**Background**

A supermarket chain wants its sweets to come to the shoppers. It needs a self-driving shelf robot that roams the aisles, stops for people, shows offers on a touchscreen, plays tunes and goes back to a dock to charge. The chain's own store-equipment team will build the robots, load them and keep them running.

**Goals**

- Build 50 robots a year.
- Carry 10 kg of sweets in their display cartons, the largest 316 mm wide, 205 mm deep and 104 mm high.
- Keep the front edge of every shelf floor between 400 and 1,200 mm above the ground.
- Drive at 0.7 m/s, and run for 4 hours on a charge.
- Climb a 1:12 ramp fully stocked, and hold there without power.
- Cross floor joints and mat edges of 8 mm, driving forward.
- Drive through a 600 mm gap between fixtures, and turn round in it.
- On a level floor, stop within 250 mm from full speed, and within 10 mm of first touching something at 0.1 m/s.

**Constraints**

- At most 45 kg empty, since two people lift it into a van.
- At most 1,400 mm high with stock, so that people see over it.
- Fully stocked, it must not tip over when tilted 10 degrees in any direction.
- Staff must be able to wheel away a robot that is flat or stopped.
- The emergency stop must work without the computer. After it, the robot stays still until someone resets it.
- A 1.5 litre bottle spilt over the shelves must not reach the electrics.
- The docks exist already. Their two contacts stand 103 and 123 mm above the floor and give up to 10 A to a 24 V battery.
- It works indoors, on hard floors that are mopped daily, among children and trolleys.

---

**What the aisle asks of the base**

1. **Loads.** I size for 50 kg: 40 kg of robot and 10 kg of stock. A 1:12 ramp asks 490 N × 0.083 = 41 N, and rolling at an assumed 2% adds 10 N. On 150 mm wheels that is 51 × 0.075 / 2 = 1.9 N m each. The other load case is a person pushing the top of the rack.

2. **A round base, turning about its own centre.** The bumper is 508 mm across, and the charging strips sweep a 513 mm circle. That leaves 43 mm on each side in the 600 mm gap. Drive wheels 150 mm further back would make the front sweep a radius of 404 mm, which doesn't fit. So the drive axle crosses the centre, with two casters ahead and two behind.

3. **Rockers, so that the drive wheels stay down.** On a rigid six-wheeled base, front casters on an 8 mm edge lift the axle by 8 × 169 / 298 = 4.5 mm, and the drive is lost. Sprung drive wheels would reach the floor, but their grip would not grow with the stock. Instead, each drive wheel shares a rocker with a front caster. The pivot lies 68 mm ahead of the wheel and 61 mm behind the trailing caster's contact, so the wheel takes 47% of the pivot's load plus most of its drive's weight. An 8 mm edge turns the rocker asin(8/129) = 3.6 degrees, and it has 4 up and 5 down.

4. **Something to resist nodding.** Free rockers would let the body bow forward. An acetal plunger stands 0.5 mm above each caster arm on a spring preloaded to 2 mm × 8.2 N/mm = 16 N. More preload would take more load off the drive wheel whenever a caster rises. A hydraulic damper on each rocker slows the nod.

**Driving and stopping**

5. **Drive.** Each wheel has a 24 V brushless motor in a 100 W frame and a 25:1 planetary gearhead. It gives 3 N m rated and 8 N m peak against the 1.9 N m needed; the gearhead is rated 15 N m. At 90 rpm the wheel runs 0.7 m/s.

6. **Wheel bearings.** Two 6002 bearings, 18 mm apart, carry the axle, and a key passes the torque from the gearhead. With half the robot on one wheel, the outer bearing sees 245 × 49.5 / 18 = 670 N, against a static rating of about 2.8 kN. The 14 mm end of the C45 axle sees 245 × 27 / 269 = 25 MPa.

7. **Power-off brakes.** 0.12 N m × 25 = 3 N m at each wheel, or 80 N in all, is twice the ramp's 41 N. One push-pull cable releases both from a grip at the rear. The service cover won't go on until the grip is pushed back in.

8. **A floating bumper.** Skirt and shoulder stand on four rubber mounts, 8 N/mm together. Four switches trip within 2 mm, at about 16 N, and forks meet rubber-sleeved pillars after 10 mm. The switches and the stop button clear a latch in hardware, and the stop button also opens two relays in series. After the button, only a reset lets the robot move.

**Shelves in the back, not on top**

9. **Layout.** Five shelves at 155 mm pitch on top of a 900 mm body would end above 1,500 mm. So the body is open behind from about 410 mm up, and the rack stands in it. Shelf floors lie 443 to 1,085 mm high at their front edges, and slope 11 degrees toward the shopper.

10. **Wire shelves.** A 1 mm steel floor of 322 × 250 mm weighs 0.63 kg; ten 3 mm wires weigh 0.14 kg, and this mass sits high. The side rims are 322 mm apart inside, for the 316 mm carton. Posts are 19 mm square tube.

11. **A bin that braces the frame.** The rack bolts to two aluminium posts with six M6 screws. A push of 490 × 0.129 / 1.14 = 55 N at its top is about all the base can stand. Taken by the posts' feet alone, it would pull each M5 end screw with some 2.3 kN. The welded aluminium bin ties them to rear posts 224 mm behind, which turns it into about 105 N per post. The bin's sunken floor is a tray of 336 × 196 × 30 mm, 2.0 litres, without a hole. But the shelves slope outward, so part of a spill can run down the rear shell, and would reach a bare fan grille. A hood is bonded on above it: drops from the shelves' front edges fall up to 217 mm behind the centre, and the hood's lip stands at 228 mm. Its gutter falls 8 degrees to both sides and ends 20 mm beyond the service cover. What overflows drips from the lip, about 12 mm clear of the grille.

**Seeing, powering, wiring**

12. **Sensors.** The laser scanner looks through a slot 256 to 283 mm high, over 240 degrees. Two depth cameras look ahead and 45 degrees down, and two sonars look forward, 30 degrees out to each side. None sees behind, so reversing is held to 0.1 m/s.

13. **Supply.** The 24 V, 20 Ah battery lies low. Its 480 Wh against a mean draw of 110 W gives 4.4 hours. Nickel-plated brass strips meet the dock. A 20 A diode keeps them dead, and a 16 A relay ends the charge. A fuse should run at about three quarters of its rating. At the dock's full 10 A, a 10 A fuse would run at all of it; 10 / 0.75 = 13.3 A, so the charging fuse is a 15 A one, on leads of 1.5 mm².

14. **Cables.** Motor leads loop at the rockers. The head's cables climb the bin's front wall, and those that cross the scanner's plane do so in its blind sector. The bumper's lead has a plug of its own.

**Making 50 a year**

- Large shells: 3 mm ABS, vacuum formed, trimmed and routed. One tool per shape suits this volume better than injection moulds. The walls need draft, 3 degrees at the openings' rims.
- Ribs, brackets, head cap, bezel, visor and grille hood: laser-sintered PA12, which allows hooks, bosses and surfaces that follow the shells.
- Chassis, caster plate and caster arms: laser-cut S235, zinc plated. Decks: 3 mm aluminium. All are flat, with holes and threads.
- Bin, trays and brackets: cut and bent sheet, with inside radii about equal to the thickness.
- Wheel carriers and pivot posts: milled 6061, each shape serving left and right.
- Axles, hubs and pillars: turned. Tyres: TPU moulded onto the hubs.
- Rack: tube, bar and wire, welded and powder coated as one.

**Order of assembly and service**

1. Chassis with pillars and buffers, then the pivot posts, lined up on their shaft before they are tightened.
2. Caster plate, bumper switches, rockers with drives, dampers.
3. Battery strap, power board, main deck with light ring and scanner, drive board, front band.
4. Electronics deck with its posts, computer, fan, bin.
5. Cameras, side panels, front shell, head, then the rack.
6. From below and from the sides: casters, wheels, bumper, battery. Last, the rear shell and its cover.

The rear shell slides off after two screws and bares the computer, the fan and the drive board's plugs. With the robot unloaded and laid on its front, the battery comes down in its tray. Then the bumper drops after its plug and four screws.

**Check against the brief**

- Fifty a year: about one a week; the team's hours for each are to be worked out.
- Stock and cartons: met; 10 kg, with 3 mm beside the largest carton. The heaviest, 25 N at 135 mm, bends four rim wires at 25 × 135 / (4 × 21) = 40 MPa, against mild steel's 235.
- Shelf heights: met, 443 to 1,085 mm.
- Speed: met, 0.7 m/s. Running time: 4.4 hours by calculation with a new pack; worn below 440 / 480 = 92%, it misses 4 hours, so the pack must grow or the draw shrink. The draw is to be tested.
- Ramp: torque met, for climbing and for holding. Grip is to be tested for both: I estimate 69 N on each drive wheel at the ramp's foot, so a friction of 0.4 gives 55 N against 51 N. Below 0.37 it slips, so the steadier base must load these wheels more.
- 8 mm edges: the travel is enough for a step, while a narrow ridge under the drive wheels makes the rockers press their buffers; from rest, a 60 mm caster asks a push of tan(acos(22/30)) = 0.93 of its load, which a friction of 0.4 doesn't give. A run-up or larger casters must be worked out, and the climb tested. Square 15 mm steps must stay off the map.
- 600 mm gap: met, 43 mm each side; a steadier base may leave about 23 mm, which is then to be tested.
- Stops: the geared rotors feel like 7 kg more, so 80 N / 57 kg = 1.4 m/s². With an estimated 15 ms for the brakes to drop, that is about 185 mm from full speed and 7 mm from a touch at 0.1 m/s. To be tested, above all on wet floors, since it asks a friction of about 0.4.
- Mass: 40 kg by estimate; to be weighed. Height: met, about 1,257 mm.
- Tilt: estimated to tip forward at about 16 degrees; backward, where turned casters leave only 129 mm, and sideways are still to be worked out. All to be tested.
- Wheeling away: the cable frees both brakes without power; the push against the gearheads' drag is to be tested. Emergency stop and reset: met, since the button's own contacts cut the relays' coils and the brakes' supply, and the latch waits for the reset button.
- Mopped floors: to be tested; the plates near the floor are zinc plated, but the axles are only blackened, and must be plated or stainless.
- Spill: to be tested, and the fan's cooling under the hood too. The tray holds 2.0 litres. For what runs down behind, the hood's lip reaches 228 - 217 = 11 mm beyond the drops from the shelves, and its gutter ends 95 - 75 = 20 mm beside the service cover.
- Dock: heights met, strips at 103 and 123 mm. The dock's full 10 A is 10 / 15 = 67% of the charging fuse's rating; a long charge at that current is to be tested.

A weak spot I can't accept:

- A lasting push of a ninth of the weight at the rack's top would tip it; the narrow base sets that limit. Among children that is too little, and the need is missed: the casters must stand further out under a wider bumper, with ballast low down as far as the 45 kg allow. But 20 mm out of the gap's 43 and 5 kg of ballast bring only 540 × 0.149 / 1.14 = 71 N instead of 55, so the rack may have to lose a shelf too. What push it must bear has to be worked out and then tested, and the ramp and the stops worked out again for 55 kg.

Weak spots that stay open:
- Down a 1:12 ramp, a full-speed stop takes about 0.37 m, so it must slow down there, to a speed still to be worked out.
- An 8 mm lip taken at full speed lifts a caster at 0.7 × 0.93 = 0.65 m/s, and moves its damper at about a third of that: 217 mm/s × 5 = 1,085 N, beyond its 800 N. The damper needs a relief valve or a softer rate, and then a test.

The model that follows still lacks the steadier base, the milder dampers, the rustproof axles, and an answer for the worn pack and for the 8 mm edges. I hold back its release until it has them all.

design.py (build123d, millimetres) builds the pieces and their assembly, and ends with product, the parts list, where each made piece names the folder of its shop programs. Its other words: bodies: what moves as one, the first standing still; joins: how the copies of a body hold; joints: a tree, each at 0 in the pose drawn; stops: copies that meet at the end of a range; loops: pins that close a linkage; couples: gears, screws, belts and cables; followers: pushed along until they touch; rolls: how it runs on the floor; springs: their two ends; cables: drawn only; order: each copy with the way it comes from, and how far; show: about six seconds of the product at work; along: threaded on before the wire is fixed; bends: pressed aside as the other moves; carries: the load of its use; yearly: how many are made in a year; spec: the ratings, loads, sizes and flows of such a product; drives: what moves each axis; tools: tool points with their payload. Part 1 of 4:

FILE: design.py
"""Roaming candy shelf robot: a two-wheeled delivery base with a five-shelf wire rack in its open back. The screen faces +y."""
import math
from functools import cache

from build123d import *


LOW = (Align.CENTER, Align.CENTER, Align.MIN)
HIGH = (Align.CENTER, Align.CENTER, Align.MAX)
CLEAR = {3: 3.4, 4: 4.5, 5: 5.5, 6: 6.6}
PITCH = {3: 0.5, 4: 0.7, 5: 0.8, 6: 1, 8: 1.25}
BOND, CLINCH_HOLE, PIN_HOLE = 0.1, 5.4, 4.97

# Body skin. Rows: z, half width, reach to the front, reach to the rear, fullness in front, fullness behind
SKIN = [(170, 244, 244, 244, 2, 2), (200, 233, 233, 233, 2, 2), (230, 224, 224, 224, 2, 2), (270, 215, 215, 218, 2.05, 2.1),
        (320, 206, 207, 215, 2.15, 2.25), (400, 195, 200, 212, 2.35, 2.45), (480, 189, 197, 211, 2.5, 2.6), (580, 186, 196, 211, 2.6, 2.6),
        (700, 188, 199, 211, 2.7, 2.6), (800, 193, 205, 211, 2.75, 2.6), (900, 199, 213, 211, 2.8, 2.6), (960, 203, 218, 211, 2.8, 2.6)]
NOSE, NOSE_Z, NOSE_BLEND = 7, (720, 800), (38, 20)  # the head swells round the visor and the screen; its sides blend in between these angles from the front
WALL, SEAM, EDGE_R, DRAFT = 3, 0.6, 6, 3
FRONT_SEAM, REAR_SEAM, SHELL_Z, SHELL_TOP = 95, -102, 200.5, 886
SLOT_Z0, SLOT_Z1, SLOT_END = 256, 283, 18
EAR_X = 170.5
SIDE_RIM = [(-132, 430), (-102, 468), (-68, 530), (-35, 610), (-10, 700), (2, 800), (7, 940)]
REAR_RIM = [(0, 409), (70, 410), (115, 414), (148, 426), (167, 447), (180, 472), (200, 520)]
CROWN_Z, CROWN_R, CROWN_TILT = 922, 660, 6
GRIP_Y, GRIP_L, GRIP_H = -55, 86, 19
GRIP_ANGLE, GRIP_BAR_R, GRIP_BAR_W, GRIP_BAR_L, GRIP_BAR_T, GRIP_SCREW_R = -15, 195, 24, 84, 3, 193
GRILLE_Z, GRILLE_W, GRILLE_PITCH, GRILLE_SLOT, GRILLE_N = 332, 75, 10, 3.5, 8
HOOD_Z, HOOD_W, HOOD_H, HOOD_DEEP, HOOD_T, HOOD_DRIP, HOOD_FALL = 377, 190, 13, 16, 2, 3, 8  # the gutter falls by this angle to both sides
HATCH_Z, HATCH_W, HATCH_H, HATCH_R, HATCH_GAP = 270, 150, 32, 13, 0.8
CONTROL_Z, FUSE_X, RELEASE_X, MAGNET_X, HATCH_SCREW_X, HATCH_LUG_T = 267, -31, 31, 50, 66, 4
NOTCH_W, NOTCH_Z, VISOR_W, VISOR_Z, VISOR_TOP, VISOR_BACK = 232, 827, 180, 746, 819, 186
VISOR_DIP, VISOR_DIP_R, RIDGE, RIDGE_Z, RIDGE_H, PORT_W, PORT_H = 2.5, 80, 2.5, 775, 9, 160, 24
WINDOW_W, WINDOW_H, WINDOW_Y, TAPE_W, TAPE_T = 172, 28, 196, 6, 0.5
SCREEN_AT, SCREEN_TILT, BEZEL_W, BEZEL_H, BEZEL_T, POD_RIM, POD_T = (0, 164, 885), 44, 206, 140, 8.5, 6, 18
BROW_BOW, CHIN_BOW, SENSOR_AT = 6, 14, (88, -18)
DISPLAY_W, DISPLAY_H, DISPLAY_T, ACTIVE_W, ACTIVE_H = 165, 100, 6, 154, 90  # a 7 inch screen
GASKET_T, GASKET_GAP = 1.5, 1
STOP_Z, RESET_Z, STOP_ANGLE = 818, 858, 33
BUTTON_PLATE_W, BUTTON_PLATE_H, BUTTON_PLATE_T = 30, 80, 1.6
STOP_HOLE, RESET_HOLE, STOP_DEEP, RESET_DEEP = 16.2, 12.2, 33, 22  # panel holes to IEC 60947-5-1

# Bumper and light ring
BUMPER_R, BUMPER_Z0, BUMPER_Z1, BUMPER_FOOT_R, BUMPER_WAIST_Z = 254, 25, 138, 234, 97
SHOULDER_Z, SHOULDER_R, SHOULDER_BORE = 190, 238, 224
RING_Z, RING_T, RING_R0, RING_R1, RING_SCREW_R = 192, 8, 208, 235, 218
CONTACT_Z, CONTACT_L, CONTACT_H, CONTACT_T = (103, 123), 146, 6, 3
STUD_X, STUD_L, STUD_SINK, STUD_SEAT, WAVE_T, NUT_H, TERMINAL_T, TERMINAL_L = 45, 20, 0.7, 11, 0.5, 2.4, 0.8, 16
FLOAT, BRACKET_ANGLES, STOP_POST_R, STOP_SLEEVE_D, FORK_T, FORK_ANGLE = 10, (40, 140, 220, 320), 176, 20, 6, 132
MOUNT_R, MOUNT_H, MOUNT_END, ARM_W, ARM_T, BRACKET_R = 204, 30, 7, 30, 10, SHOULDER_BORE - 2
SHOULDER_SCREW_R, SKIRT_SCREW_R, LUG_T = 230, 217, 6
PADDLE_R, PADDLE_Z, SWITCH_R, SWITCH_Y, SWITCH_SETTING = 218, 100, 204, -22, 1.5
SWITCH_HOLES = [(SWITCH_R - 13.5, SWITCH_Y - 11), (SWITCH_R - 3, SWITCH_Y + 11)]

# Frame
CHASSIS_Z, CHASSIS_T, CHASSIS_R = 25, 5, 212
PILLAR_D, SHORT_PILLAR, TALL_PILLAR, GAP_PILLAR, PILLAR_THREAD = 16, 50, 115, 80, 15
FLOOR_Z = CHASSIS_Z + CHASSIS_T
CASTER_Z, CASTER_PLATE_T = FLOOR_Z + SHORT_PILLAR, 5
BAY_Z = CASTER_Z + CASTER_PLATE_T
DECK_Z, DECK_T, DECK_R = BAY_Z + TALL_PILLAR, 3, 228
DECK_TOP = DECK_Z + DECK_T
UPPER_Z = DECK_TOP + GAP_PILLAR
UPPER_TOP = UPPER_Z + DECK_T
CASTER_PILLARS, DECK_PILLARS = [(-148, -54), (148, -54)], [(-112, -112), (112, -112)]
GAP_PILLARS = [(-90, 68), (90, 68), (-140, -108), (140, -108)]
POST_X, POST_Y, HEAD_Z, REAR_POSTS = 100, 98, 865, [(-140, -126), (140, -126)]
SHEET_T, BIN_Z, BIN_HALF, BIN_Y = 2, 394, 170, 86
SUMP_Z, SUMP_Y, WELD_LAND, LINER_SCREW_Z, LINER_TOP, BOND_STUD_AT = 364, -112, 4, (430, 770), 898, (-20, 412)
FOOT_R, FOOT_H, PIN_ANGLES, BAND_ANGLES = 198, 9, (12, 168, 235, 305), (55, 125)
FRONT_RIB_Z, FRONT_RIB_X, SIDE_RIB_Y, SIDE_RIB_Z = (470, 728), 132, 42, (560, 705, 850)
REAR_RIB_X, JAW_Y, CAP_SCREWS = 60, -199, [(-60, 890), (60, 890)]
SCANNER_Y, SCANNER_SEAT, SCANNER_HOLES, FAN_EDGE, LINER_STANDOFFS = 150, 5, 44, 30, [(-165, 85), (165, 85), (-62, 180), (62, 180)]

# Drive
WHEEL_D, WHEEL_W, TRACK, HUB_D, HUB_WEB, RATIO = 150, 40, 380, 134, 16, 25
AXLE_Z = WHEEL_D / 2
CARRIER_X, CARRIER_T, CARRIER_H, CARRIER_BACK, CARRIER_FRONT = 120, 46, 60, -32, 85
PIVOT_Y, PIVOT_D, PIVOT_PLAY, PIVOT_RECESS_D, PIVOT_RECESS, PIVOT_WASHER_T = 68, 16, 0.3, 28, 8, 2
PIVOT_POST_W, PIVOT_POST_T, PIVOT_POST_PITCH, GALLOWS_H, PIVOT_BORE = 32, 20, 18, 20, PIVOT_D + 0.02
BUSH_D, BUSH_L, BUSH_FLANGE_D, BUSH_FLANGE_T, WHEEL_WASHER_T = 18, 17, 24, 1, 1.5
PIVOT_POST_X = CARRIER_X - BUSH_FLANGE_T - PIVOT_POST_T / 2
PIVOT_END = CARRIER_X + CARRIER_T - PIVOT_RECESS + BUSH_FLANGE_T + PIVOT_PLAY
CASTER_ARM_Z, CASTER_ARM_T, ARM_THREAD = AXLE_Z + CARRIER_H / 2, 8, 14
WHEEL_RISE, WHEEL_DROP = 4, 5
BUFFER_Y, BUFFER_D, BUFFER_H, BUFFER_GAP, BUFFER_STUD = 18, 20, 10, 4, 6
SPRING_WIRE, SPRING_D, SPRING_COILS, SPRING_FREE, SPRING_L = 2, 15, 9, 42, 40  # 8.2 N/mm, 16 N as fitted
PLUNGER_Y, PLUNGER_D, PLUNGER_PLAY, PLUNGER_GAP, PLUNGER_STROKE = 138, 10, 0.1, 0.5, 6
PLUNGER_FOOT_D, PLUNGER_FOOT_H, PLUNGER_DOME_R, PLUNGER_THREAD, PLUNGER_SETTING, PLUNGER_WASHER_T = 18, 4.5, 60, 14, 2, 1.6
PLUNGER_Z = CASTER_ARM_Z + CASTER_ARM_T + PLUNGER_GAP
GUIDE_Z = PLUNGER_Z + PLUNGER_FOOT_H + SPRING_L
STRUT_D, STRUT_ROD_D, STRUT_EYE_D, STRUT_THREAD, POST_FACE = 15, 6, 14, 10, PIVOT_POST_X - PIVOT_POST_T / 2
STRUT_PIN_D, STRUT_PIN_L, STRUT_FLANGE_D, STRUT_FLANGE_T = 8, 16, 12, 1  # each eye turns on a steel spacer, clamped by a 12.9 screw at 4 N m
STRUT_LOW, STRUT_HIGH = (BUFFER_Y, CASTER_ARM_Z + CASTER_ARM_T / 2), (PIVOT_Y, 185)  # the pins of a rocker's damper, as (y, z)
STRUT_L, STRUT_LEAN = math.dist(STRUT_LOW, STRUT_HIGH), math.degrees(math.atan2(STRUT_HIGH[0] - STRUT_LOW[0], STRUT_HIGH[1] - STRUT_LOW[1]))
BEARING_D, BEARING_BORE, BEARING_W, BEARING_X = 32, 15, 9, (136, 154)
AXLE_X, SEAT_D, KEY_W, KEY_L, GEAR_PCD = CARRIER_X + 2.5, 14, 5, 12, 42
HUB_X = TRACK / 2 + WHEEL_W / 2 - HUB_WEB
GEARHEAD_X, STATOR_X, BRAKE_X, ENCODER_X = 72, 34, 16, 4
LEVER_X, LEVER_L, RELEASE_STROKE = (STATOR_X + BRAKE_X) / 2, 65, 12
LEVER_RATIO = round(math.degrees(0.5 / LEVER_L), 2)  # degrees a mm: the cable's sheath pushes one lever and its core pulls the other
CASTER_X, CASTER_Y, CASTER_D, TRAIL, CASTER_HOLES, CASTER_ROOM = 78, 149, 60, 20, 46, 57  # the chassis leaves room for a front caster to swivel while its rocker presses a buffer

# Electrics
BATTERY, BATTERY_Y, BATTERY_PLUG, BATTERY_PLUG_AT = (200, 50, 145), -65, (26, 13, 20), (45, -15)
STRAP_X, STRAP_Y, STRAP_W, TRAY_T, TRAY_SCREW_X, TRAY_WALL, PAD_T, PAD_GAP = 116, -55, 30, 1.5, 113, 42, 3, 2
POWER_BOARD, POWER_Y, DRIVE_BOARD, DRIVE_Y, BOARD_T, BOARD_EDGE, STANDOFF = (170, 90), -147, (170, 100), -15, 2, 5, 10
POWER_PLUGS = {"battery": (-58, 34), "switch": (-22, 31), "frame": (-2, 35), "motor rail": (16.5, 33), "converter": (34, 33), "link": (58, 35), "stop": (75, 14), "thermistor": (-75, 25),
               "dock": (-60, -36), "bumper": (4, -38)}
DRIVE_PLUGS = {"motor rail": (15, -41), "link": (-16, -43), "fan": (42, -43), "light": (-50, -43), "right motor": (77, -16), "left motor": (-77, -16), "right feedback": (79, 18), "left feedback": (-79, 18),
               "sonar": (-28, 43), "scanner": (-52, 43), "usb": (0, 48)}
SWITCH_PEGS = (6.17, -3.01)  # Molex Mega-Fit 76829
DOCK_Y, DOCK_BODY, DOCK_HOLES, DOCK_FLANGE_T, DOCK_MOUTH, DOCK_BACK, DOCK_PLUG_H = -206, (16, 8.5), 27, 3, 11, 12, 14  # XT60 panel socket and its plug
CONVERTER_AT, CONVERTER_HOLES = (-150, -5), 86
COMPUTER, COMPUTER_Y, COMPUTER_FEET, DAMPER_H = (170, 170, 50), -10, (194, 120), 10
PANEL_Y, PANEL_SCREWS, FAN_Y, FAN_SCREWS, FAN_HOLES = -193, [(-50, -176), (50, -176)], -174, [(-30, -157), (30, -157)], 71.5
SPEAKER_AT, SPEAKER_HOLES, ANTENNAS = (-68, 148), 62, [(60, 165), (100, 145)]
CAMERA_Z, CAMERA_BACK, LOW_CAMERA_AT, LOW_CAMERA_TILT, CAMERA_HOLES, MOUNT_SCREWS = 802, 172, (0, 185, 777.5), 45, 45, [(-25, 140), (25, 140)]

# Rack
RACK_HALF, TUBE, TUBE_WALL, RACK_Z0, RACK_Z1, BAR_Z, BAR_W, BAR_T = 161, 19, 1.2, 470, 1140, (550, 705, 850), 30, 4
RACK_Y, TUBE_R = BIN_Y - TUBE, 2
SHELF_Z, SHELF_PITCH, SHELF_TILT, SHELF_DEEP, BOW_DEEP, BOW_R = 517, 155, 11, 171, 285, 290
RIM_D, RIM_BEND, RIM_DROP, RIM_LAP, WIRE_D, WIRE_PITCH, WIRE_N = 6, 9, 26, 12, 3, 30, 10
RIM_X, BACK_BAR_Y = RACK_HALF + RIM_D / 2, -14
STRIP_W, STRIP_H, STRIP_T, STRIP_CORNER, TAG_W, TAG_H, BOWED_TAG_H, TAG_T = 338, 30, 1, 4, 68, 64, 56, 0.5
SHELF_FLOOR = -RIM_DROP + RIM_D / 2 + WIRE_D


# ---- Shapes that several pieces share

def polar(r, angle):
    return (r * math.cos(math.radians(angle)), r * math.sin(math.radians(angle)))


def grid(dx, dy, at=(0, 0)):
    return [(at[0] + i * dx / 2, at[1] + j * dy / 2) for i in (-1, 1) for j in (-1, 1)]


def block(x0, x1, y0, y1, z0, z1):
    return Solid.make_box(x1 - x0, y1 - y0, z1 - z0, Plane((x0, y0, z0)))


def across(y):
    """The upright plane at y, with x to the right and z up; its normal is -y."""
    return Plane.XZ.offset(-y)


def turned(*points):
    """The outline (radius, z) turned about z."""
    with BuildPart() as part:
        with BuildSketch(Plane.XZ):
            Polygon(*points, align=None)
        revolve(axis=Axis.Z)
    return part.part


def sleeve(outer, bore, length, edge=0):
    with BuildPart() as part:
        Cylinder(outer / 2, length, align=LOW)
        Hole(bore / 2)
        if edge:
            chamfer(part.edges().filter_by(GeomType.CIRCLE), edge)
    return part.part


def tapped(d, depth):
    """The room of a blind thread under z = 0, with the tap drill's run-out and point."""
    core, end = (d - PITCH[d]) / 2, depth + 4 * PITCH[d]
    return turned((0, 0), (0, -end - 0.6 * core), (core, -end), (core, -depth), (d / 2, -depth), (d / 2, 0))


def bent(points, t):
    """The section of a sheet whose middle runs through the points, bent with an inside radius of one thickness."""
    with BuildSketch() as section:
        with BuildLine():
            FilletPolyline(*points, radius=1.5 * t)
        trace(line_width=t)
    return section.sketch.clean()


def skin_row(z):
    """The sizes of the skin at height z, on a smooth curve through the rows."""
    k = min(max(sum(r[0] <= z for r in SKIN) - 1, 0), len(SKIN) - 2)
    a, b, before, after = SKIN[k], SKIN[k + 1], SKIN[max(k - 1, 0)], SKIN[min(k + 2, len(SKIN) - 1)]
    h = b[0] - a[0]
    t = (z - a[0]) / h
    return [(1 + 2 * t) * (1 - t) ** 2 * a[i] + t * (1 - t) ** 2 * h * (b[i] - before[i]) / (b[0] - before[0])
            + t * t * (3 - 2 * t) * b[i] + t * t * (t - 1) * h * (after[i] - a[i]) / (after[0] - a[0]) for i in range(1, 6)]


def blend(value, start, end):
    """Rises smoothly from 0 at start to 1 at end."""
    t = min(max((value - start) / (end - start), 0), 1)
    return t * t * (3 - 2 * t)


def skin_point(z, angle, inset=0):
    """The point at height z and at an angle from +x that lies inset under the skin."""
    def radius(z, angle):
        half, front, rear, n_front, n_rear = skin_row(z)
        c, s = polar(1, angle)
        reach, n = (front, n_front) if s > 0 else (rear, n_rear)
        return (abs(c / half) ** n + abs(s / reach) ** n) ** (-1 / n) + NOSE * blend(z, *NOSE_Z) * blend(abs(angle % 360 - 90), *NOSE_BLEND)
    r = radius(z, angle)
    rise, swing = (radius(z + 1, angle) - radius(z - 1, angle)) / 2, (radius(z, angle + 0.5) - radius(z, angle - 0.5)) / math.radians(r)
    return Vector(*polar(r - inset * math.sqrt(1 + rise ** 2 + swing ** 2), angle), z)


def skin_ring(z, inset, start=-90):
    return Wire([Edge.make_spline([skin_point(z, start + 10 * k, inset) for k in range(36)], periodic=True, parameters=list(range(37)))])


def skin_plan(z, inset):
    """The skin's section at height z, laid on z = 0."""
    return Face(Pos(0, 0, -z) * skin_ring(z, inset))


def skin_normal(z, angle):
    return (skin_point(z, angle + 1) - skin_point(z, angle - 1)).cross(skin_point(z + 2, angle) - skin_point(z - 2, angle)).normalized()


@cache
def skin(inset=0, start=-90):
    """The whole body as one solid, inset under the skin; its sections start at the given angle."""
    return Solid.make_loft([skin_ring(SKIN[0][0] + k * (SKIN[-1][0] - SKIN[0][0]) / 20, inset, start) for k in range(21)])


def crown(inset=0):
    """All that lies under the arched top of the head, which falls toward the front."""
    return Pos(0, FRONT_SEAM, CROWN_Z) * Rot(-CROWN_TILT, 0, 0) * Solid.make_cylinder(CROWN_R - inset, 900, Plane((0, -400, -CROWN_R), x_dir=(0, 0, -1), z_dir=(0, 1, 0)))


def rim_section(plane, points, inset, corners):
    """A closed section whose first side lies inset to the right of the curve through the points."""
    curve = Edge.make_spline(points)
    moved = [curve.position_at(k / 24) + curve.tangent_at(k / 24).cross(Vector(0, 0, 1)) * inset for k in range(25)]
    rest = [moved[-1], *corners, moved[0]]
    return plane * Wire([Edge.make_spline(moved), *(Edge.make_line(p, q) for p, q in zip(rest, rest[1:]))])


def ear_body(inset):
    """The side of the body in front of the opening's rim, with rounded edges and draft along x."""
    lean, corners = 55 * math.tan(math.radians(DRAFT)), [(130, 940), (130, 180), (-132, 180)]
    with BuildPart() as ear:
        add(skin(inset, 180))
        add(Solid.make_loft([rim_section(Plane.YZ.offset(195 + 55 * s), SIDE_RIM, inset + s * lean, corners) for s in (-1, 1)], ruled=True), mode=Mode.INTERSECT)
        add(crown(inset), mode=Mode.INTERSECT)
        fillet([e for e in ear.edges() if e.center().X > 150 and e.center().Z > 480 and e.center().Y < 125], EDGE_R - inset)
    return ear.part


def rear_body(inset):
    """The back of the body under the opening's rim, with a rounded edge and draft along y."""
    slope, points = math.tan(math.radians(DRAFT)), [(-x, z) for x, z in REAR_RIM[:0:-1]] + REAR_RIM
    corners = [(260, 520), (260, 180), (-260, 180), (-260, 520)]
    with BuildPart() as back:
        add(skin(inset, 90))
        add(Solid.make_loft([rim_section(across(y), points, inset + slope * (REAR_SEAM - y), corners) for y in (-85, -250)], ruled=True), mode=Mode.INTERSECT)
        fillet([e for e in back.edges() if e.center().Z > 380 and e.center().Y < -150], WALL + 1 - inset)
    return back.part


def skirt_body(inset, past=0):
    """The bumper's lower bowl as a solid, inset under its skin, and run on past both ends."""
    waist = BUMPER_R - (BUMPER_Z1 - BUMPER_WAIST_Z) * math.tan(math.radians(DRAFT))
    with BuildPart() as bowl:
        with BuildSketch(Plane.XZ):
            with BuildLine():
                side = Line((BUMPER_R - inset + past * math.tan(math.radians(DRAFT)), BUMPER_Z1 + past), (waist - inset, BUMPER_WAIST_Z))
                under = TangentArc(side @ 1, (BUMPER_FOOT_R - 1.25 * inset, BUMPER_Z0), tangent=side % 1)
                end = under @ 1 + (under % 1) * past
                Polyline(*([under @ 1] if past else []), end, (0, end.Y), (0, BUMPER_Z1 + past), side @ 0)
            make_face()
        revolve(axis=Axis.Z)
    return bowl.part


def shoulder_body(inset, past=0):
    """The bumper's upper band as a solid, inset under its skin, and run on past its lower edge."""
    low, top = BUMPER_Z1 + SEAM, SHOULDER_Z - inset
    with BuildPart() as band:
        with BuildSketch(Plane.XZ) as section:
            with BuildLine():
                side = TangentArc((BUMPER_R - inset, low), (SHOULDER_R + 0.6 * inset - 1.15 * inset, top), tangent=(-0.1, 1))
                Polyline(side @ 1, (0, top), (0, low - past), *([(BUMPER_R - inset + 0.1 * past, low - past)] if past else []), side @ 0)
            make_face()
            fillet(section.vertices().group_by(Axis.Y)[-1].sort_by(Axis.X)[-1], EDGE_R - inset)
        revolve(axis=Axis.Z)
    return band.part


def front_opening(inset=0):
    """The notch for the screen."""
    x, top = NOTCH_W / 2 - inset, SHELL_TOP + inset
    with BuildSketch() as opening:
        Polygon((-260, 960), (-260, top), (-x, top), (-x, NOTCH_Z + inset), (x, NOTCH_Z + inset), (x, top), (260, top), (260, 960), align=None)
        at = lambda half, z: [p for p in opening.vertices() if abs(abs(p.X) - half) + abs(p.Y - z) < 0.01]
        fillet(at(x, top), 16 + inset)
        fillet(at(x, NOTCH_Z + inset), 22 - inset)
    return opening.sketch


def visor_opening(inset=0):
    """The opening for the camera visor; a strip of the shell stands between it and the notch."""
    with BuildSketch() as opening:
        with Locations((0, (VISOR_Z + VISOR_TOP) / 2)):
            Rectangle(VISOR_W - 2 * inset, VISOR_TOP - VISOR_Z - 2 * inset)
        fillet(opening.vertices().group_by(Axis.Y)[0], 26 - inset)
        fillet(opening.vertices().group_by(Axis.Y)[-1], 4 - inset)
        with BuildSketch(mode=Mode.PRIVATE) as dip:
            with Locations((0, VISOR_Z - VISOR_DIP + VISOR_DIP_R)):
                Circle(VISOR_DIP_R - inset)
            with Locations((0, VISOR_Z)):
                Rectangle(VISOR_W, 20, mode=Mode.INTERSECT)
        add(dip.sketch)
    return opening.sketch


def bezel_outline(grow=0):
    """The screen's rounded outline, bowed at the top and the bottom."""
    x, y = BEZEL_W / 2 + grow, BEZEL_H / 2 + grow
    with BuildSketch() as outline:
        with BuildLine():
            ThreePointArc((x, y - CHIN_BOW), (0, y), (-x, y - CHIN_BOW))
            Line((-x, y - CHIN_BOW), (-x, BROW_BOW - y))
            ThreePointArc((-x, BROW_BOW - y), (0, -y), (x, BROW_BOW - y))
            Line((x, BROW_BOW - y), (x, y - CHIN_BOW))
        make_face()
        fillet(outline.vertices(), 16 + grow)
    return outline.sketch


def side_cuts():
    """The end of the laser slot and the hand grip in a side panel, as (y, z)."""
    with BuildSketch() as cuts:
        with Locations((SLOT_END + 55, (SLOT_Z0 + SLOT_Z1) / 2)):
            RectangleRounded(110, SLOT_Z1 - SLOT_Z0, 12)
        with BuildSketch(mode=Mode.PRIVATE) as grip:
            with Locations((GRIP_Y, SHELL_Z + GRIP_H)):
                Trapezoid(GRIP_L + 14, GRIP_H + 12, 60, align=(Align.CENTER, Align.MAX))
            fillet(grip.vertices().group_by(Axis.Y)[-1], 12)
        add(grip.sketch)
    return cuts.sketch


def rear_cuts():
    """The grille and the service opening in the rear shell, as (x, z)."""
    with BuildSketch() as cuts:
        with Locations((0, GRILLE_Z)), GridLocations(0, GRILLE_PITCH, 1, GRILLE_N):
            SlotOverall(GRILLE_W, GRILLE_SLOT)
        with Locations((0, HATCH_Z)):
            RectangleRounded(HATCH_W, HATCH_H, HATCH_R)
    return cuts.sketch


def hatch_room(grow):
    """All that lies behind the service opening, grown at its edge."""
    with BuildSketch(across(-150)) as outline:
        with Locations((0, HATCH_Z)):
            RectangleRounded(HATCH_W + 2 * grow, HATCH_H + 2 * grow, HATCH_R + grow)
    return Solid.extrude(outline.sketch.face(), (0, -100, 0))


def insert_hole(d=4):
    """The room for a heat-set insert under z = 0, and for the screw's tip beyond it."""
    return Solid.make_cylinder((d + 1) / 2, 2 * d + 1, Plane((0, 0, 0), z_dir=(0, 0, -1)))


def contact_radius(z):
    return BUMPER_R + BOND - (BUMPER_Z1 - z - CONTACT_H / 2) * math.tan(math.radians(DRAFT))


def facing(at, way):
    return Location(Plane(at, z_dir=way))


SCREEN = Pos(*SCREEN_AT) * Rot(-SCREEN_TILT, 0, 0)
BEZEL_SCREWS = grid(DISPLAY_W + 18, 70)
STOP_BUTTON, RESET_BUTTON = (facing(skin_point(z, STOP_ANGLE), skin_normal(z, STOP_ANGLE)) for z in (STOP_Z, RESET_Z))
BUTTON_HOLES = [(STOP_BUTTON, STOP_HOLE), (RESET_BUTTON, RESET_HOLE)]
PANEL_FACE = PANEL_Y - TRAY_T
HATCH_SCREWS, MAGNETS = ([(-x, CONTROL_Z), (x, CONTROL_Z)] for x in (HATCH_SCREW_X, MAGNET_X))
CAP_TURN = Rot(0, 0, 45)
UPPER_CAMERA = Pos(0, CAMERA_BACK, CAMERA_Z) * Rot(-90, 0, 0)
LOWER_CAMERA = Pos(*LOW_CAMERA_AT) * Rot(-90 - LOW_CAMERA_TILT, 0, 0)
LINER_FRONT = BIN_Y + SHEET_T
FRONT_RIB_SEATS = [facing((x, LINER_FRONT, z), (0, -1, 0)) for z in FRONT_RIB_Z for x in (-FRONT_RIB_X, FRONT_RIB_X)]
SIDE_RIB_SEATS = [facing((s * BIN_HALF, SIDE_RIB_Y, z), (-s, 0, 0)) for s in (1, -1) for z in SIDE_RIB_Z]
CAP_SEATS = [facing((x, LINER_FRONT, z), (0, -1, 0)) for x, z in CAP_SCREWS]
STUD_TIPS = [(s * STUD_X, STUD_SINK - math.sqrt((contact_radius(z) + CONTACT_T) ** 2 - STUD_X ** 2), z) for z in CONTACT_Z for s in (-1, 1)]  # each lies just under its strip's face
CONTACT_SEATS = [Pos(x, y + STUD_SEAT, z) * Rot(-90, 0, 0) for x, y, z in STUD_TIPS]
BOND_STUD = facing((BIN_HALF - SHEET_T, *BOND_STUD_AT), (1, 0, 0))


# ---- Formed shells

def make_bumper_skirt():
    with BuildPart() as skirt:
        add(skirt_body(0))
        add(skirt_body(WALL, 5), mode=Mode.SUBTRACT)
        with Locations(*CONTACT_SEATS):
            Cylinder(CLEAR[3] / 2, 20, align=HIGH, mode=Mode.SUBTRACT)
    return skirt.part


def make_shoulder():
    with BuildPart() as shoulder:
        add(shoulder_body(0))
        add(shoulder_body(WALL, 5), mode=Mode.SUBTRACT)
        with Locations((0, 0, SHOULDER_Z)):
            Hole(SHOULDER_BORE, 10)
            with Locations(*(polar(SHOULDER_SCREW_R, a) for a in BRACKET_ANGLES)):
                CounterSinkHole(CLEAR[3] / 2, 3.4, 10, 90)
    return shoulder.part


def make_rear_shell():
    with BuildPart() as shell:
        add(rear_body(0) & block(-250, 250, -250, REAR_SEAM - SEAM, SHELL_Z, 560))
        add(rear_body(WALL), mode=Mode.SUBTRACT)
        extrude(across(-150) * rear_cuts(), 100, dir=(0, -1, 0), mode=Mode.SUBTRACT)
    return shell.part


@cache
def make_right_side_panel():
    with BuildPart() as panel:
        add(ear_body(0) & block(EAR_X, 250, REAR_SEAM, FRONT_SEAM, SHELL_Z, 950))
        add(ear_body(WALL), mode=Mode.SUBTRACT)
        extrude(Plane.YZ * side_cuts(), 250, dir=(1, 0, 0), mode=Mode.SUBTRACT)
    return panel.part


def make_left_side_panel():
    with BuildPart() as panel:
        add(mirror(make_right_side_panel(), Plane.YZ, mode=Mode.PRIVATE))
    return panel.part


def make_front_shell():
    with BuildPart() as shell:
        add(skin() & block(-250, 250, FRONT_SEAM + SEAM, 250, SLOT_Z1, 950))
        add(skin(WALL), mode=Mode.SUBTRACT)
        for opening in (front_opening(), visor_opening()):
            extrude(across(0) * opening, 250, dir=(0, 1, 0), mode=Mode.SUBTRACT)
        for seat, d in BUTTON_HOLES:
            with Locations(seat):
                Cylinder(d / 2, 14, mode=Mode.SUBTRACT)
    return shell.part


def make_front_band():
    with BuildPart() as band:
        add(skin() & block(-250, 250, FRONT_SEAM + SEAM, 250, SHELL_Z, SLOT_Z0))
        add(skin(WALL), mode=Mode.SUBTRACT)
    return band.part


# ---- Printed covers and the ribs that are bonded into the shells

def make_head_cap():
    """Built across the corner of the printer's bed."""
    room = Solid.extrude((across(FRONT_SEAM + SEAM) * front_opening(SEAM)).face(), (0, 150, 0)) & block(-250, 250, 0, 250, NOTCH_Z, 950)
    with BuildPart() as dome:
        add(skin() & block(-250, 250, 60, 250, 800, 950))
        add(crown(), mode=Mode.INTERSECT)
        fillet([e for e in dome.edges() if e.center().Z > 880 and e.center().Y > 100], 4)
    with BuildPart() as cap:
        add(dome.part & room)
        add(block(-EAR_X + 1, EAR_X - 1, LINER_FRONT, FRONT_SEAM + 4, HEAD_Z + 12, 950) & crown())
        well = SCREEN * Pos(0, 0, -POD_T) * Solid.extrude(bezel_outline(POD_RIM - 1).face(), (0, 0, 90))
        add((skin(WALL) & crown(WALL) & block(-250, 250, FRONT_SEAM + 4, 250, NOTCH_Z - 10, 950)) - well, mode=Mode.SUBTRACT)
        add(block(-EAR_X, EAR_X, 0, FRONT_SEAM + 5, NOTCH_Z - 10, HEAD_Z + 12), mode=Mode.SUBTRACT)
        add(block(-250, 250, FRONT_SEAM - SEAM, FRONT_SEAM + SEAM, SHELL_TOP, 950) - crown(1), mode=Mode.SUBTRACT)  # the front seam runs on over the top
        with BuildPart(mode=Mode.PRIVATE) as pod:
            extrude(Pos(0, 0, -1) * bezel_outline(POD_RIM), 1 - POD_T)
            fillet(pod.edges().group_by(Axis.Z)[-1], 2.5)
        add(SCREEN * pod.part & Solid.extrude((across(LINER_FRONT) * front_opening(SEAM)).face(), (0, 150, 0)) & skin(0.2))
        with Locations(SCREEN):
            add(Solid.extrude((Pos(0, 0, -BEZEL_T) * bezel_outline(0.3)).face(), (0, 0, 90)), mode=Mode.SUBTRACT)
            add(block(-70, 70, -38, 38, -40, 0), mode=Mode.SUBTRACT)
            with Locations(*BEZEL_SCREWS):
                Cylinder(1.9, 40, align=HIGH, mode=Mode.SUBTRACT)  # coarse, for the printer's scatter
        with Locations(*CAP_SEATS):
            add(insert_hole(), mode=Mode.SUBTRACT)
    with BuildPart() as laid:
        add(CAP_TURN * cap.part)
    return laid.part


def make_bezel():
    with BuildPart() as bezel:
        extrude(bezel_outline(), -BEZEL_T)
        fillet(bezel.edges().group_by(Axis.Z)[-1], 1.5)
        Box(ACTIVE_W, ACTIVE_H, 4, mode=Mode.SUBTRACT)
        with Locations(SENSOR_AT):
            Hole(1.5, 1)
        with Locations((0, 0, -BEZEL_T)):
            Box(DISPLAY_W + 0.6, DISPLAY_H + 0.6, DISPLAY_T + GASKET_GAP, align=LOW, mode=Mode.SUBTRACT)
            with Locations(*BEZEL_SCREWS):
                Cylinder(2, 6.5, align=LOW, mode=Mode.SUBTRACT)
    return bezel.part


def make_screen_gasket():
    return plate(Rectangle(DISPLAY_W, DISPLAY_H) - Rectangle(ACTIVE_W + 1, ACTIVE_H + 1), GASKET_T)


def make_visor():
    """A port with a window for the upper camera. The lower one stands under the ridge, and its scoop falls away to the shell's edge, so that its whole field gets out."""
    sill = skin_point(VISOR_Z, 90).Y, VISOR_Z + 1
    top, bottom = (tuple((LOWER_CAMERA * Pos(0, y, 20)).position)[1:] for y in (-12.5, 13))
    with BuildSketch(across(VISOR_BACK)) as ridge:
        with Locations((0, RIDGE_Z)):
            SlotOverall(WINDOW_W, RIDGE_H)
    with BuildPart() as visor:
        add(Solid.extrude((across(VISOR_BACK) * visor_opening(0.3)).face(), (0, 60, 0)) & skin())
        add(block(-VISOR_W / 2 - 7, VISOR_W / 2 + 7, VISOR_BACK, 250, VISOR_Z - 8, NOTCH_Z - 2) & skin(WALL + BOND))
        add(Solid.extrude(ridge.sketch.face(), (0, 60, 0)) & skin(-RIDGE))
        with BuildSketch(across(VISOR_BACK)):
            with Locations((0, CAMERA_Z)):
                RectangleRounded(PORT_W, PORT_H, 4)
        extrude(amount=-40, mode=Mode.SUBTRACT)
        add(block(-WINDOW_W / 2 - 1, WINDOW_W / 2 + 1, 0, WINDOW_Y, CAMERA_Z - WINDOW_H / 2 - 1, CAMERA_Z + WINDOW_H / 2 + 1), mode=Mode.SUBTRACT)
        with BuildPart(mode=Mode.PRIVATE) as scoop:
            with BuildSketch(Plane.YZ):
                Polygon(top, bottom, sill, (230, sill[1]), (230, top[1] - 4), align=None)
            extrude(amount=PORT_W / 2, both=True)
            extrude(across(0) * visor_opening(0.8), 250, dir=(0, 1, 0), mode=Mode.INTERSECT)
        add(scoop.part, mode=Mode.SUBTRACT)
        add(LOWER_CAMERA * block(-51, 51, -12.5, 13, -30, 21), mode=Mode.SUBTRACT)
        add(block(-51, 51, 0, *bottom, CAMERA_Z), mode=Mode.SUBTRACT)  # the shell goes on level, over the camera
    return visor.part


def make_visor_window():
    return plate(RectangleRounded(WINDOW_W, WINDOW_H, 3), 2)


def make_button_plate():
    """It lies on the front shell, and gives each button a flat seat."""
    z = (STOP_Z + RESET_Z) / 2
    way = skin_normal(z, STOP_ANGLE)
    with BuildPart() as pad:
        with BuildSketch(Plane(skin_point(z, STOP_ANGLE), x_dir=(-way.Y, way.X, 0), z_dir=way)):
            RectangleRounded(BUTTON_PLATE_W, BUTTON_PLATE_H, 5)
        extrude(amount=8, both=True)
        add(skin(0.2 - BUTTON_PLATE_T), mode=Mode.INTERSECT)
        for seat, d in BUTTON_HOLES:
            with Locations(seat):
                Cylinder(d / 2 + 2.5, 2 * BUTTON_PLATE_T)
                Cylinder(d / 2, 14, mode=Mode.SUBTRACT)
        add(skin(-BOND), mode=Mode.SUBTRACT)
    return pad.part


def make_service_cover():
    """Its edge is rebated behind, so that it tilts out freely on a nail in the slit under it."""
    with BuildPart() as cover:
        add(hatch_room(-HATCH_GAP) - skin(WALL / 2, 90))
        add(hatch_room(-HATCH_GAP - 2.5) - skin(WALL, 90))
        with Locations(*(facing((x, PANEL_FACE, z), (0, 1, 0)) for x, z in MAGNETS)):
            Cylinder(6, 30, align=HIGH)
            Cylinder(4.05, 3, align=HIGH, mode=Mode.SUBTRACT)
        add(skin(0, 90), mode=Mode.INTERSECT)
        add(block(-48, 48, -250, -150, HATCH_Z - 20, HATCH_Z - HATCH_H / 2 + 3), mode=Mode.SUBTRACT)
    return cover.part


def hood_bar(low, high, past=0):
    """A bar across the back that falls from its middle to both sides; low and high are its heights in the middle."""
    x = HOOD_W / 2 + past
    fall = x * math.tan(math.radians(HOOD_FALL))
    with BuildSketch(across(-150)) as outline:
        Polygon((-x, low - fall), (0, low), (x, low - fall), (x, high - fall), (0, high), (-x, high - fall), align=None)
    return Solid.extrude(outline.sketch.face(), (0, -100, 0))


def make_grille_hood():
    """Bonded on above the grille, it is a gutter that is open at both ends; its lip reaches under its floor, so that an overflow drips off there."""
    floor, top = HOOD_Z + HOOD_DRIP, HOOD_Z + HOOD_H
    with BuildPart() as hood:
        add(hood_bar(HOOD_Z, top))
        add(skin(-HOOD_DEEP, 90), mode=Mode.INTERSECT)
        for low, high in ((HOOD_Z - 5, floor), (floor + HOOD_T, top + 5)):
            add((hood_bar(low, high, 5) & skin(HOOD_T - HOOD_DEEP, 90)) - skin(-HOOD_T, 90), mode=Mode.SUBTRACT)
        add(skin(-BOND, 90), mode=Mode.SUBTRACT)
    return hood.part


def make_hatch_frame():
    """Bonded in round the service opening; its two screws hold the rear shell."""
    inner = HATCH_SCREW_X - 7
    with BuildPart() as frame:
        add(block(-HATCH_W / 2 - 10, HATCH_W / 2 + 10, -250, PANEL_FACE, HATCH_Z - HATCH_H / 2 - 10, CONTROL_Z + 12) - hatch_room(0.5))
        add(block(-inner, inner, -250, -150, DECK_TOP, UPPER_Z) & skin(WALL + 5, 90), mode=Mode.SUBTRACT)
        with BuildSketch(across(PANEL_FACE)):
            with GridLocations(2 * inner + 22, 0, 2, 1), Locations((0, CONTROL_Z - 4)):
                Rectangle(22, 24)
            with Locations(*HATCH_SCREWS):
                Circle(CLEAR[4] / 2, mode=Mode.SUBTRACT)
        extrude(amount=HATCH_LUG_T)
        add(skin(WALL + BOND, 90), mode=Mode.INTERSECT)
    return frame.part


def shell_foot(outline):
    """A tongue on the main deck, with a pad that is bonded into a shell."""
    with BuildPart() as foot:
        extrude(Pos(FOOT_R, 0, DECK_TOP) * outline, FOOT_H, dir=(0, 0, 1))
        add(block(215, 240, -16, 16, DECK_TOP, DECK_TOP + 24) - skin(WALL + 3))
        add(skin(WALL + 2 * BOND), mode=Mode.INTERSECT)
    return foot.part


def make_shell_foot():
    with BuildSketch() as outline:
        with Locations((20, 0)):
            SlotOverall(56, 16)
        Circle(CLEAR[5] / 2, mode=Mode.SUBTRACT)
    return shell_foot(outline.sketch)


def make_rear_foot():
    """Its vee takes the pin as the rear shell slides in level."""
    with BuildSketch() as outline:
        Polygon((-5, -12), (48, -12), (48, 12), (-5, 12), (-5, 7.5), (4, 0), (-5, -7.5), align=None)
    return shell_foot(outline.sketch)


def front_rib(z):
    with BuildPart() as rib:
        add(block(-FRONT_RIB_X - 7, FRONT_RIB_X + 7, 100, 250, z - 6, z + 6) - skin(WALL + 7))
        with Locations((-FRONT_RIB_X, LINER_FRONT, z), (FRONT_RIB_X, LINER_FRONT, z)):
            Box(11, 90, 11, align=(Align.CENTER, Align.MIN, Align.CENTER))
        add(skin(WALL + BOND), mode=Mode.INTERSECT)
        with Locations(*(seat for seat in FRONT_RIB_SEATS if seat.position.Z == z)):
            add(insert_hole(), mode=Mode.SUBTRACT)
    return rib.part


def make_lower_front_rib():
    return front_rib(FRONT_RIB_Z[0])


def make_upper_front_rib():
    return front_rib(FRONT_RIB_Z[1])


@cache
def make_right_side_rib():
    with BuildPart() as rib:
        add(block(BIN_HALF, 250, SIDE_RIB_Y - 7, SIDE_RIB_Y + 7, SIDE_RIB_Z[0] - 8, SIDE_RIB_Z[-1] + 8) - skin(WALL + 4))
        with Locations(*SIDE_RIB_SEATS[:3]):
            Cylinder(6, 40, align=HIGH)
            add(insert_hole(), mode=Mode.SUBTRACT)
        add(skin(WALL + BOND), mode=Mode.INTERSECT)
    return rib.part


def make_left_side_rib():
    with BuildPart() as rib:
        add(mirror(make_right_side_rib(), Plane.YZ, mode=Mode.PRIVATE))
    return rib.part


def make_rear_rib():
    """It carries the rear shell's rim, and its two jaws slide over the edge of the bin floor."""
    low, front, jaw = BIN_Z + SHEET_T, REAR_SEAM - 2, BIN_Z - 0.3
    nose = [(front - 6, low), (front, low + 2), (front, 420)]
    with BuildPart() as rib:
        with BuildSketch(Plane.YZ):
            Polygon(*nose, (front - 16, 420), (front - 16, low), align=None)
        extrude(amount=REAR_RIB_X + 10, both=True)
        with BuildSketch(Plane.YZ.offset(-REAR_RIB_X), Plane.YZ.offset(REAR_RIB_X)):
            Polygon(*nose, (-220, 420), (-220, jaw - 7), (JAW_Y + 18, jaw - 7), (JAW_Y + 18, jaw - 2), (JAW_Y + 12, jaw), (JAW_Y, jaw), (JAW_Y, low), align=None)
        extrude(amount=5, both=True)
        add(rear_body(WALL + BOND), mode=Mode.INTERSECT)
    return rib.part


def make_bumper_bracket():
    """Its fork stands round a stop pillar and is open to the inside, so that it slides out with its mount; its paddle works the switch."""
    low, room = FLOOR_Z + MOUNT_H, STOP_SLEEVE_D / 2 + FLOAT
    with BuildPart() as bracket:
        with BuildSketch(Plane.XY.offset(low)):
            with Locations((STOP_POST_R, 0)):
                Rectangle(60, ARM_W, align=(Align.MIN, Align.CENTER))
                Circle(room + 1, mode=Mode.SUBTRACT)
                SlotArc(Edge.make_circle(room + FORK_T / 2, start_angle=-FORK_ANGLE / 2, end_angle=FORK_ANGLE / 2), FORK_T)
            with Locations((MOUNT_R, 0)):
                Circle(CLEAR[4] / 2, mode=Mode.SUBTRACT)
        extrude(amount=ARM_T)
        add(block(PADDLE_R, 260, -ARM_W / 2, ARM_W / 2, low, PADDLE_Z))
        Cylinder(BRACKET_R, PADDLE_Z, align=LOW, mode=Mode.INTERSECT)
        with Locations(facing((SKIRT_SCREW_R, 0, low), (0, 0, -1))):
            add(insert_hole(), mode=Mode.SUBTRACT)
    return bracket.part


def make_bumper_upright():
    """Bonded into the skirt, it carries the shoulder; its lug is screwed under a bracket."""
    seat, top = FLOOR_Z + MOUNT_H, SHOULDER_Z - WALL
    with BuildPart() as upright:
        add(block(SHOULDER_BORE, 260, -12, 12, seat, top))
        add(block(CHASSIS_R + 1, 260, -12, 12, seat - LUG_T, seat))
        add(block(CHASSIS_R + 1, 260, -20, 20, seat - 18, seat) - skirt_body(WALL + 4))
        for y0, y1 in ((-13, -2), (2, 13)):
            add(block(SHOULDER_BORE + 4, 260, y0, y1, seat + 6, top - 12) & skirt_body(WALL + 3).fuse(shoulder_body(WALL + 2.8, 2)), mode=Mode.SUBTRACT)
        add(skirt_body(WALL + BOND).fuse(shoulder_body(WALL + 0.4, 2), Solid.make_cylinder(SHOULDER_SCREW_R + 4, top - 150, Plane((0, 0, 150)))), mode=Mode.INTERSECT)
        with Locations((SKIRT_SCREW_R, 0, seat)):
            Hole(CLEAR[4] / 2, LUG_T)
        with Locations((SHOULDER_SCREW_R, 0, top)):
            add(insert_hole(3), mode=Mode.SUBTRACT)
    return upright.part


def make_contact_block():
    with BuildPart() as insulator:
        add(block(-68, 68, -260, -200, CONTACT_Z[0] - 8, CONTACT_Z[1] + 8) & skirt_body(WALL + BOND))
        Cylinder(BUMPER_R - WALL - 4.5, 200, align=LOW, mode=Mode.SUBTRACT)
        with Locations(*CONTACT_SEATS):
            Cylinder(5, 4, align=HIGH)
            Cylinder(CLEAR[3] / 2, 20, mode=Mode.SUBTRACT)
    return insulator.part


def make_camera_mount():
    with BuildPart() as mount:
        add(block(-34, 34, MOUNT_SCREWS[0][1] - 7, CAMERA_BACK, HEAD_Z - 14, HEAD_Z))
        add(block(-34, 34, CAMERA_BACK - 4, CAMERA_BACK, CAMERA_Z - 4, HEAD_Z))
        add(block(-14, 14, CAMERA_BACK - 12, CAMERA_BACK, LOW_CAMERA_AT[2] - 6, HEAD_Z))
        add(block(-14, 14, CAMERA_BACK, LOW_CAMERA_AT[1] + 4, LOW_CAMERA_AT[2] - 6, LOW_CAMERA_AT[2] + 7) - LOWER_CAMERA * block(-50, 50, -50, 50, 0, 50))
        with Locations(LOWER_CAMERA):
            add(block(-30, 30, -6, 10, -4, 0))
        add(SCREEN * block(-50, 50, -80, 80, -POD_T - 1, 20), mode=Mode.SUBTRACT)
        with Locations(UPPER_CAMERA, LOWER_CAMERA), GridLocations(CAMERA_HOLES, 0, 2, 1):
            Cylinder(CLEAR[3] / 2, 4, align=HIGH, mode=Mode.SUBTRACT)
        with Locations(LOWER_CAMERA * Pos(0, 0, -4)), GridLocations(CAMERA_HOLES, 0, 2, 1):
            Cylinder(3, 40, align=HIGH, mode=Mode.SUBTRACT)  # room for the key
        with Locations(*((x, y, HEAD_Z) for x, y in MOUNT_SCREWS)):
            add(insert_hole(), mode=Mode.SUBTRACT)
    return mount.part


# ---- Cut plates

CASTERS = [(s * CASTER_X, t * CASTER_Y) for t in (1, -1) for s in (1, -1)]
CASTER_SCREWS = [p for at in CASTERS for p in grid(CASTER_HOLES, CASTER_HOLES, at)]
STOP_POSTS = [polar(STOP_POST_R, a) for a in BRACKET_ANGLES]
PIVOT_POST_SCREWS = grid(2 * PIVOT_POST_X, PIVOT_POST_PITCH, (0, PIVOT_Y))
ARM_SCREWS = grid(24, 72, (CARRIER_X + 22, 12))
LOWER_BUFFERS = [(s * (CARRIER_X + CARRIER_T / 2), BUFFER_Y) for s in (1, -1)]
TRAY_SCREWS = grid(2 * TRAY_SCREW_X, 28, (0, BATTERY_Y))
GRIPS = [Rot(0, 0, GRIP_ANGLE), Rot(0, 0, 180 - GRIP_ANGLE)]
GRIP_HOLES = [(GRIP_SCREW_R, s * (GRIP_BAR_L / 2 + 12)) for s in (-1, 1)]
GRIP_SCREWS = [tuple((grip * Pos(x, y)).position)[:2] for grip in GRIPS for x, y in GRIP_HOLES]
POWER_HOLES = grid(POWER_BOARD[0] - 2 * BOARD_EDGE, POWER_BOARD[1] - 2 * BOARD_EDGE, (0, POWER_Y))
DRIVE_HOLES = grid(DRIVE_BOARD[0] - 2 * BOARD_EDGE, DRIVE_BOARD[1] - 2 * BOARD_EDGE, (0, DRIVE_Y))
SKIRT_SCREWS = [polar(SKIRT_SCREW_R, a) for a in BRACKET_ANGLES]
RING_SCREWS = [polar(RING_SCREW_R, 30 + 60 * k) for k in range(6)]
CONVERTER_SCREWS = [(CONVERTER_AT[0], CONVERTER_AT[1] + s * CONVERTER_HOLES / 2) for s in (-1, 1)]
SPEAKER_SCREWS = [(SPEAKER_AT[0], SPEAKER_AT[1] + s * SPEAKER_HOLES / 2) for s in (-1, 1)]
FRONT_POSTS = [(-POST_X, POST_Y), (POST_X, POST_Y)]
DAMPERS = grid(*COMPUTER_FEET, (0, COMPUTER_Y))
DOCK_SCREWS = [(-DOCK_HOLES / 2, DOCK_Y), (DOCK_HOLES / 2, DOCK_Y)]
MOUNTS = [polar(MOUNT_R, a) for a in BRACKET_ANGLES]
STRAP_SCREWS = [(-STRAP_X, STRAP_Y), (STRAP_X, STRAP_Y)]
SHELL_PINS, BAND_SCREWS = [polar(FOOT_R, a) for a in PIN_ANGLES], [polar(FOOT_R, a) for a in BAND_ANGLES]
REAR_WAY, SIDE_WAY, UPPER_WAY, HEAD_WAY = (170, 60), (76, 36), (170, 36), (110, 28)  # slots for the cables

REAR_WAY_AT, SIDE_WAYS_AT, UPPER_WAY_AT, HEAD_WAY_AT = (0, -115), [(-108, -2), (108, -2)], (0, -123), (0, 112)


def plate(outline, t, *holes):
    """A flat piece with round holes, given as (diameter, places)."""
    with BuildPart() as part:
        extrude(outline, t, dir=(0, 0, 1))
        for d, places in holes:
            with Locations(*places):
                Cylinder(d / 2, t, align=LOW, mode=Mode.SUBTRACT)
    return part.part


def make_chassis_plate():
    with BuildSketch() as outline:
        Circle(CHASSIS_R)
        with GridLocations(TRACK + 52, 0, 2, 1):
            RectangleRounded(100, WHEEL_D + 8, 6, mode=Mode.SUBTRACT)
        for x, y in CASTERS:
            with Locations(Pos(x, y) * Rot(0, 0, math.degrees(math.atan2(y, x))) * Pos(25, 0)):
                SlotCenterToCenter(50, 2 * CASTER_ROOM, mode=Mode.SUBTRACT)
        with Locations((0, BATTERY_Y + BATTERY[1] / 2 + 5)):
            RectangleRounded(BATTERY[0] + 5, 190, 4, align=(Align.CENTER, Align.MAX), mode=Mode.SUBTRACT)  # the battery comes up through here
        fillet([v for v in outline.vertices() if abs(math.hypot(v.X, v.Y) - CHASSIS_R) < 0.01], 3)
    return plate(outline.sketch, CHASSIS_T, (CLEAR[6], CASTER_PILLARS + STOP_POSTS + PIVOT_POST_SCREWS), (6, LOWER_BUFFERS), (5, TRAY_SCREWS), (CLEAR[4], MOUNTS))


def make_caster_plate():
    """It carries the rear casters, the power board and, on its tongue, the socket for the bumper's lead; it reaches round the battery."""
    bay, front = BATTERY[0] / 2 + PAD_GAP + TRAY_T, STRAP_Y + STRAP_W / 2
    half = [(bay, BATTERY_Y - BATTERY[1] / 2 - 6), (bay, front), (160, front), (160, -70), (146, -124), (118, -136), (112, -182), (86, -195), (22, -195), (22, DOCK_Y - 11)]
    with BuildSketch() as outline:
        Polygon(*half[::-1], *((-x, y) for x, y in half), align=None)
        fillet(outline.vertices(), 4)
        with Locations((0, DOCK_Y)):
            RectangleRounded(DOCK_BODY[0] + 1, DOCK_BODY[1] + 1, 1.5, mode=Mode.SUBTRACT)
    return plate(outline.sketch, CASTER_PLATE_T, (CLEAR[6], CASTER_PILLARS + STOP_POSTS[2:] + DECK_PILLARS), (5, CASTER_SCREWS[8:]), (4, STRAP_SCREWS), (3, POWER_HOLES + DOCK_SCREWS))


STRUT_SEAT = facing((POST_FACE, STRUT_LOW[0], CASTER_ARM_T / 2), (-1, 0, 0))


def make_caster_arm():
    """It holds a front caster out from the wheel carrier; its tab meets the upper buffer and carries the damper's pin. The left one lies the other way up."""
    inner, outer, back, pad, tab = CARRIER_X + 1, CARRIER_X + CARRIER_T - 1, CARRIER_BACK - 3, CASTER_HOLES / 2 + 8, BUFFER_D / 2 + 3
    with BuildSketch() as outline:
        Polygon((inner, back), (outer, back), (outer, CARRIER_FRONT), (CASTER_X + pad, CASTER_Y + pad), (CASTER_X - pad, CASTER_Y + pad), (CASTER_X - pad, CASTER_Y - pad),
                (inner, CARRIER_FRONT + 9), (inner, BUFFER_Y + tab), (POST_FACE, BUFFER_Y + tab), (POST_FACE, BUFFER_Y - tab), (inner, BUFFER_Y - tab), align=None)
        fillet(outline.vertices(), 5)
    with BuildPart() as arm:
        add(plate(outline.sketch, CASTER_ARM_T, (CLEAR[6], ARM_SCREWS), (5, CASTER_SCREWS[:4])))
        with Locations(STRUT_SEAT):
            add(tapped(4, STRUT_THREAD), mode=Mode.SUBTRACT)
    return arm.part


def make_switch_plate():
    with BuildSketch() as outline:
        Polygon((STOP_POST_R - 9, -9), (SWITCH_R - 18, SWITCH_Y - 16), (SWITCH_R + 2, SWITCH_Y - 16), (SWITCH_R + 2, SWITCH_Y + 16), (STOP_POST_R + 9, 9), (STOP_POST_R - 9, 9), align=None)
        fillet(outline.vertices(), 3)
        with Locations((STOP_POST_R, 0)):
            SlotCenterToCenter(2 * SWITCH_SETTING, CLEAR[6], mode=Mode.SUBTRACT)  # sets the switch to trip in the first 2 mm of the bumper's float
    return plate(outline.sketch, DECK_T, (3, SWITCH_HOLES))


def make_main_deck():
    with BuildSketch() as outline:
        Circle(DECK_R)
        with Locations(*(grip * Pos(RING_R0 + 6, 0) for grip in GRIPS)):
            RectangleRounded(60, GRIP_BAR_L - 8, 8, mode=Mode.SUBTRACT)
        with Locations(REAR_WAY_AT):
            SlotOverall(*REAR_WAY, mode=Mode.SUBTRACT)
        with Locations(*SIDE_WAYS_AT):
            SlotOverall(*SIDE_WAY, rotation=90, mode=Mode.SUBTRACT)
    return plate(outline.sketch, DECK_T, (CLEAR[6], DECK_PILLARS + PIVOT_POST_SCREWS + GAP_PILLARS), (CLEAR[3], RING_SCREWS + grid(SCANNER_HOLES, SCANNER_HOLES, (0, SCANNER_Y))),
                 (PIN_HOLE, SHELL_PINS), (CLINCH_HOLE, BAND_SCREWS + PANEL_SCREWS + CONVERTER_SCREWS + GRIP_SCREWS), (3, DRIVE_HOLES + LINER_STANDOFFS))


def make_electronics_deck():
    with BuildSketch() as outline:
        add(skin_plan(UPPER_TOP, WALL + 1.5))
        with Locations(UPPER_WAY_AT):
            SlotOverall(*UPPER_WAY, mode=Mode.SUBTRACT)
        with Locations(SPEAKER_AT), GridLocations(0, 8, 1, 4):
            SlotOverall(32, 4, mode=Mode.SUBTRACT)
    return plate(outline.sketch, DECK_T, (CLEAR[6], GAP_PILLARS), (CLEAR[5], FRONT_POSTS + REAR_POSTS), (56, [(0, SCANNER_Y)]), (CLINCH_HOLE, DAMPERS + FAN_SCREWS), (3, SPEAKER_SCREWS))


def make_scanner_plate():
    return plate(RectangleRounded(62, 62, 5), SCANNER_SEAT, (CLEAR[3], grid(SCANNER_HOLES, SCANNER_HOLES)))


def make_head_plate():
    with BuildSketch() as outline:
        Polygon((-112, 88.5), (112, 88.5), (112, 112), (40, 148), (-40, 148), (-112, 112), align=None)
        fillet(outline.vertices(), 3)
        with Locations(HEAD_WAY_AT):
            SlotOverall(*HEAD_WAY, mode=Mode.SUBTRACT)
    return plate(outline.sketch, DECK_T, (CLEAR[5], FRONT_POSTS), (CLEAR[4], MOUNT_SCREWS))


def make_light_ring():
    return plate(Circle(RING_R1) - Circle(RING_R0), RING_T, (3, RING_SCREWS))


SLOT_WALL_L, SONAR_AT = 200, 130
SLOT_WALLS = [Pos(0, SCANNER_Y - 8, SLOT_Z0) * Rot(0, 0, a) * Pos(37, y) * Rot(90, 0, 0) for a, y in ((-FAN_EDGE, 0), (180 + FAN_EDGE, WALL))]


def make_slot_floor():
    back = lambda x: SCANNER_Y - 14 - x * math.tan(math.radians(FAN_EDGE))
    with BuildSketch() as outline:
        Polygon((0, back(0)), (240, back(240)), (240, 240), (-240, 240), (-240, back(240)), align=None)
        add(skin_plan(SLOT_Z0, WALL + 0.8), mode=Mode.INTERSECT)
        with Locations((0, SCANNER_Y - 10)):
            RectangleRounded(63, 83, 3, mode=Mode.SUBTRACT)
    return plate(outline.sketch, WALL, (CLEAR[3], LINER_STANDOFFS))


def make_slot_wall():
    with BuildSketch() as outline:
        Rectangle(SLOT_WALL_L, SLOT_Z1 - SLOT_Z0 - 0.5, align=Align.MIN)
    return plate(outline.sketch, WALL, (16, [(SONAR_AT, 13)]))


def make_power_board():
    return plate(RectangleRounded(*POWER_BOARD, 3), BOARD_T, (3.2, [(x, y - POWER_Y) for x, y in POWER_HOLES]),
                 (3, [(POWER_PLUGS["switch"][0] + s * SWITCH_PEGS[0], POWER_PLUGS["switch"][1] + SWITCH_PEGS[1]) for s in (-1, 1)]), (1.7, [POWER_PLUGS["frame"]]))


def make_drive_board():
    return plate(RectangleRounded(*DRIVE_BOARD, 3), BOARD_T, (3.2, [(x, y - DRIVE_Y) for x, y in DRIVE_HOLES]))


# ---- Bent sheet

def liner_line():
    x, y = BIN_HALF - SHEET_T / 2, BIN_Y + SHEET_T / 2
    return [(-x, SUMP_Y - WELD_LAND), (-x, y), (x, y), (x, SUMP_Y - WELD_LAND)]


def floor_line():
    y, high, low = SUMP_Y + SHEET_T / 2, BIN_Z + SHEET_T / 2, SUMP_Z + SHEET_T / 2
    return [(-220, high), (y, high), (y, low), (BIN_Y, low)]
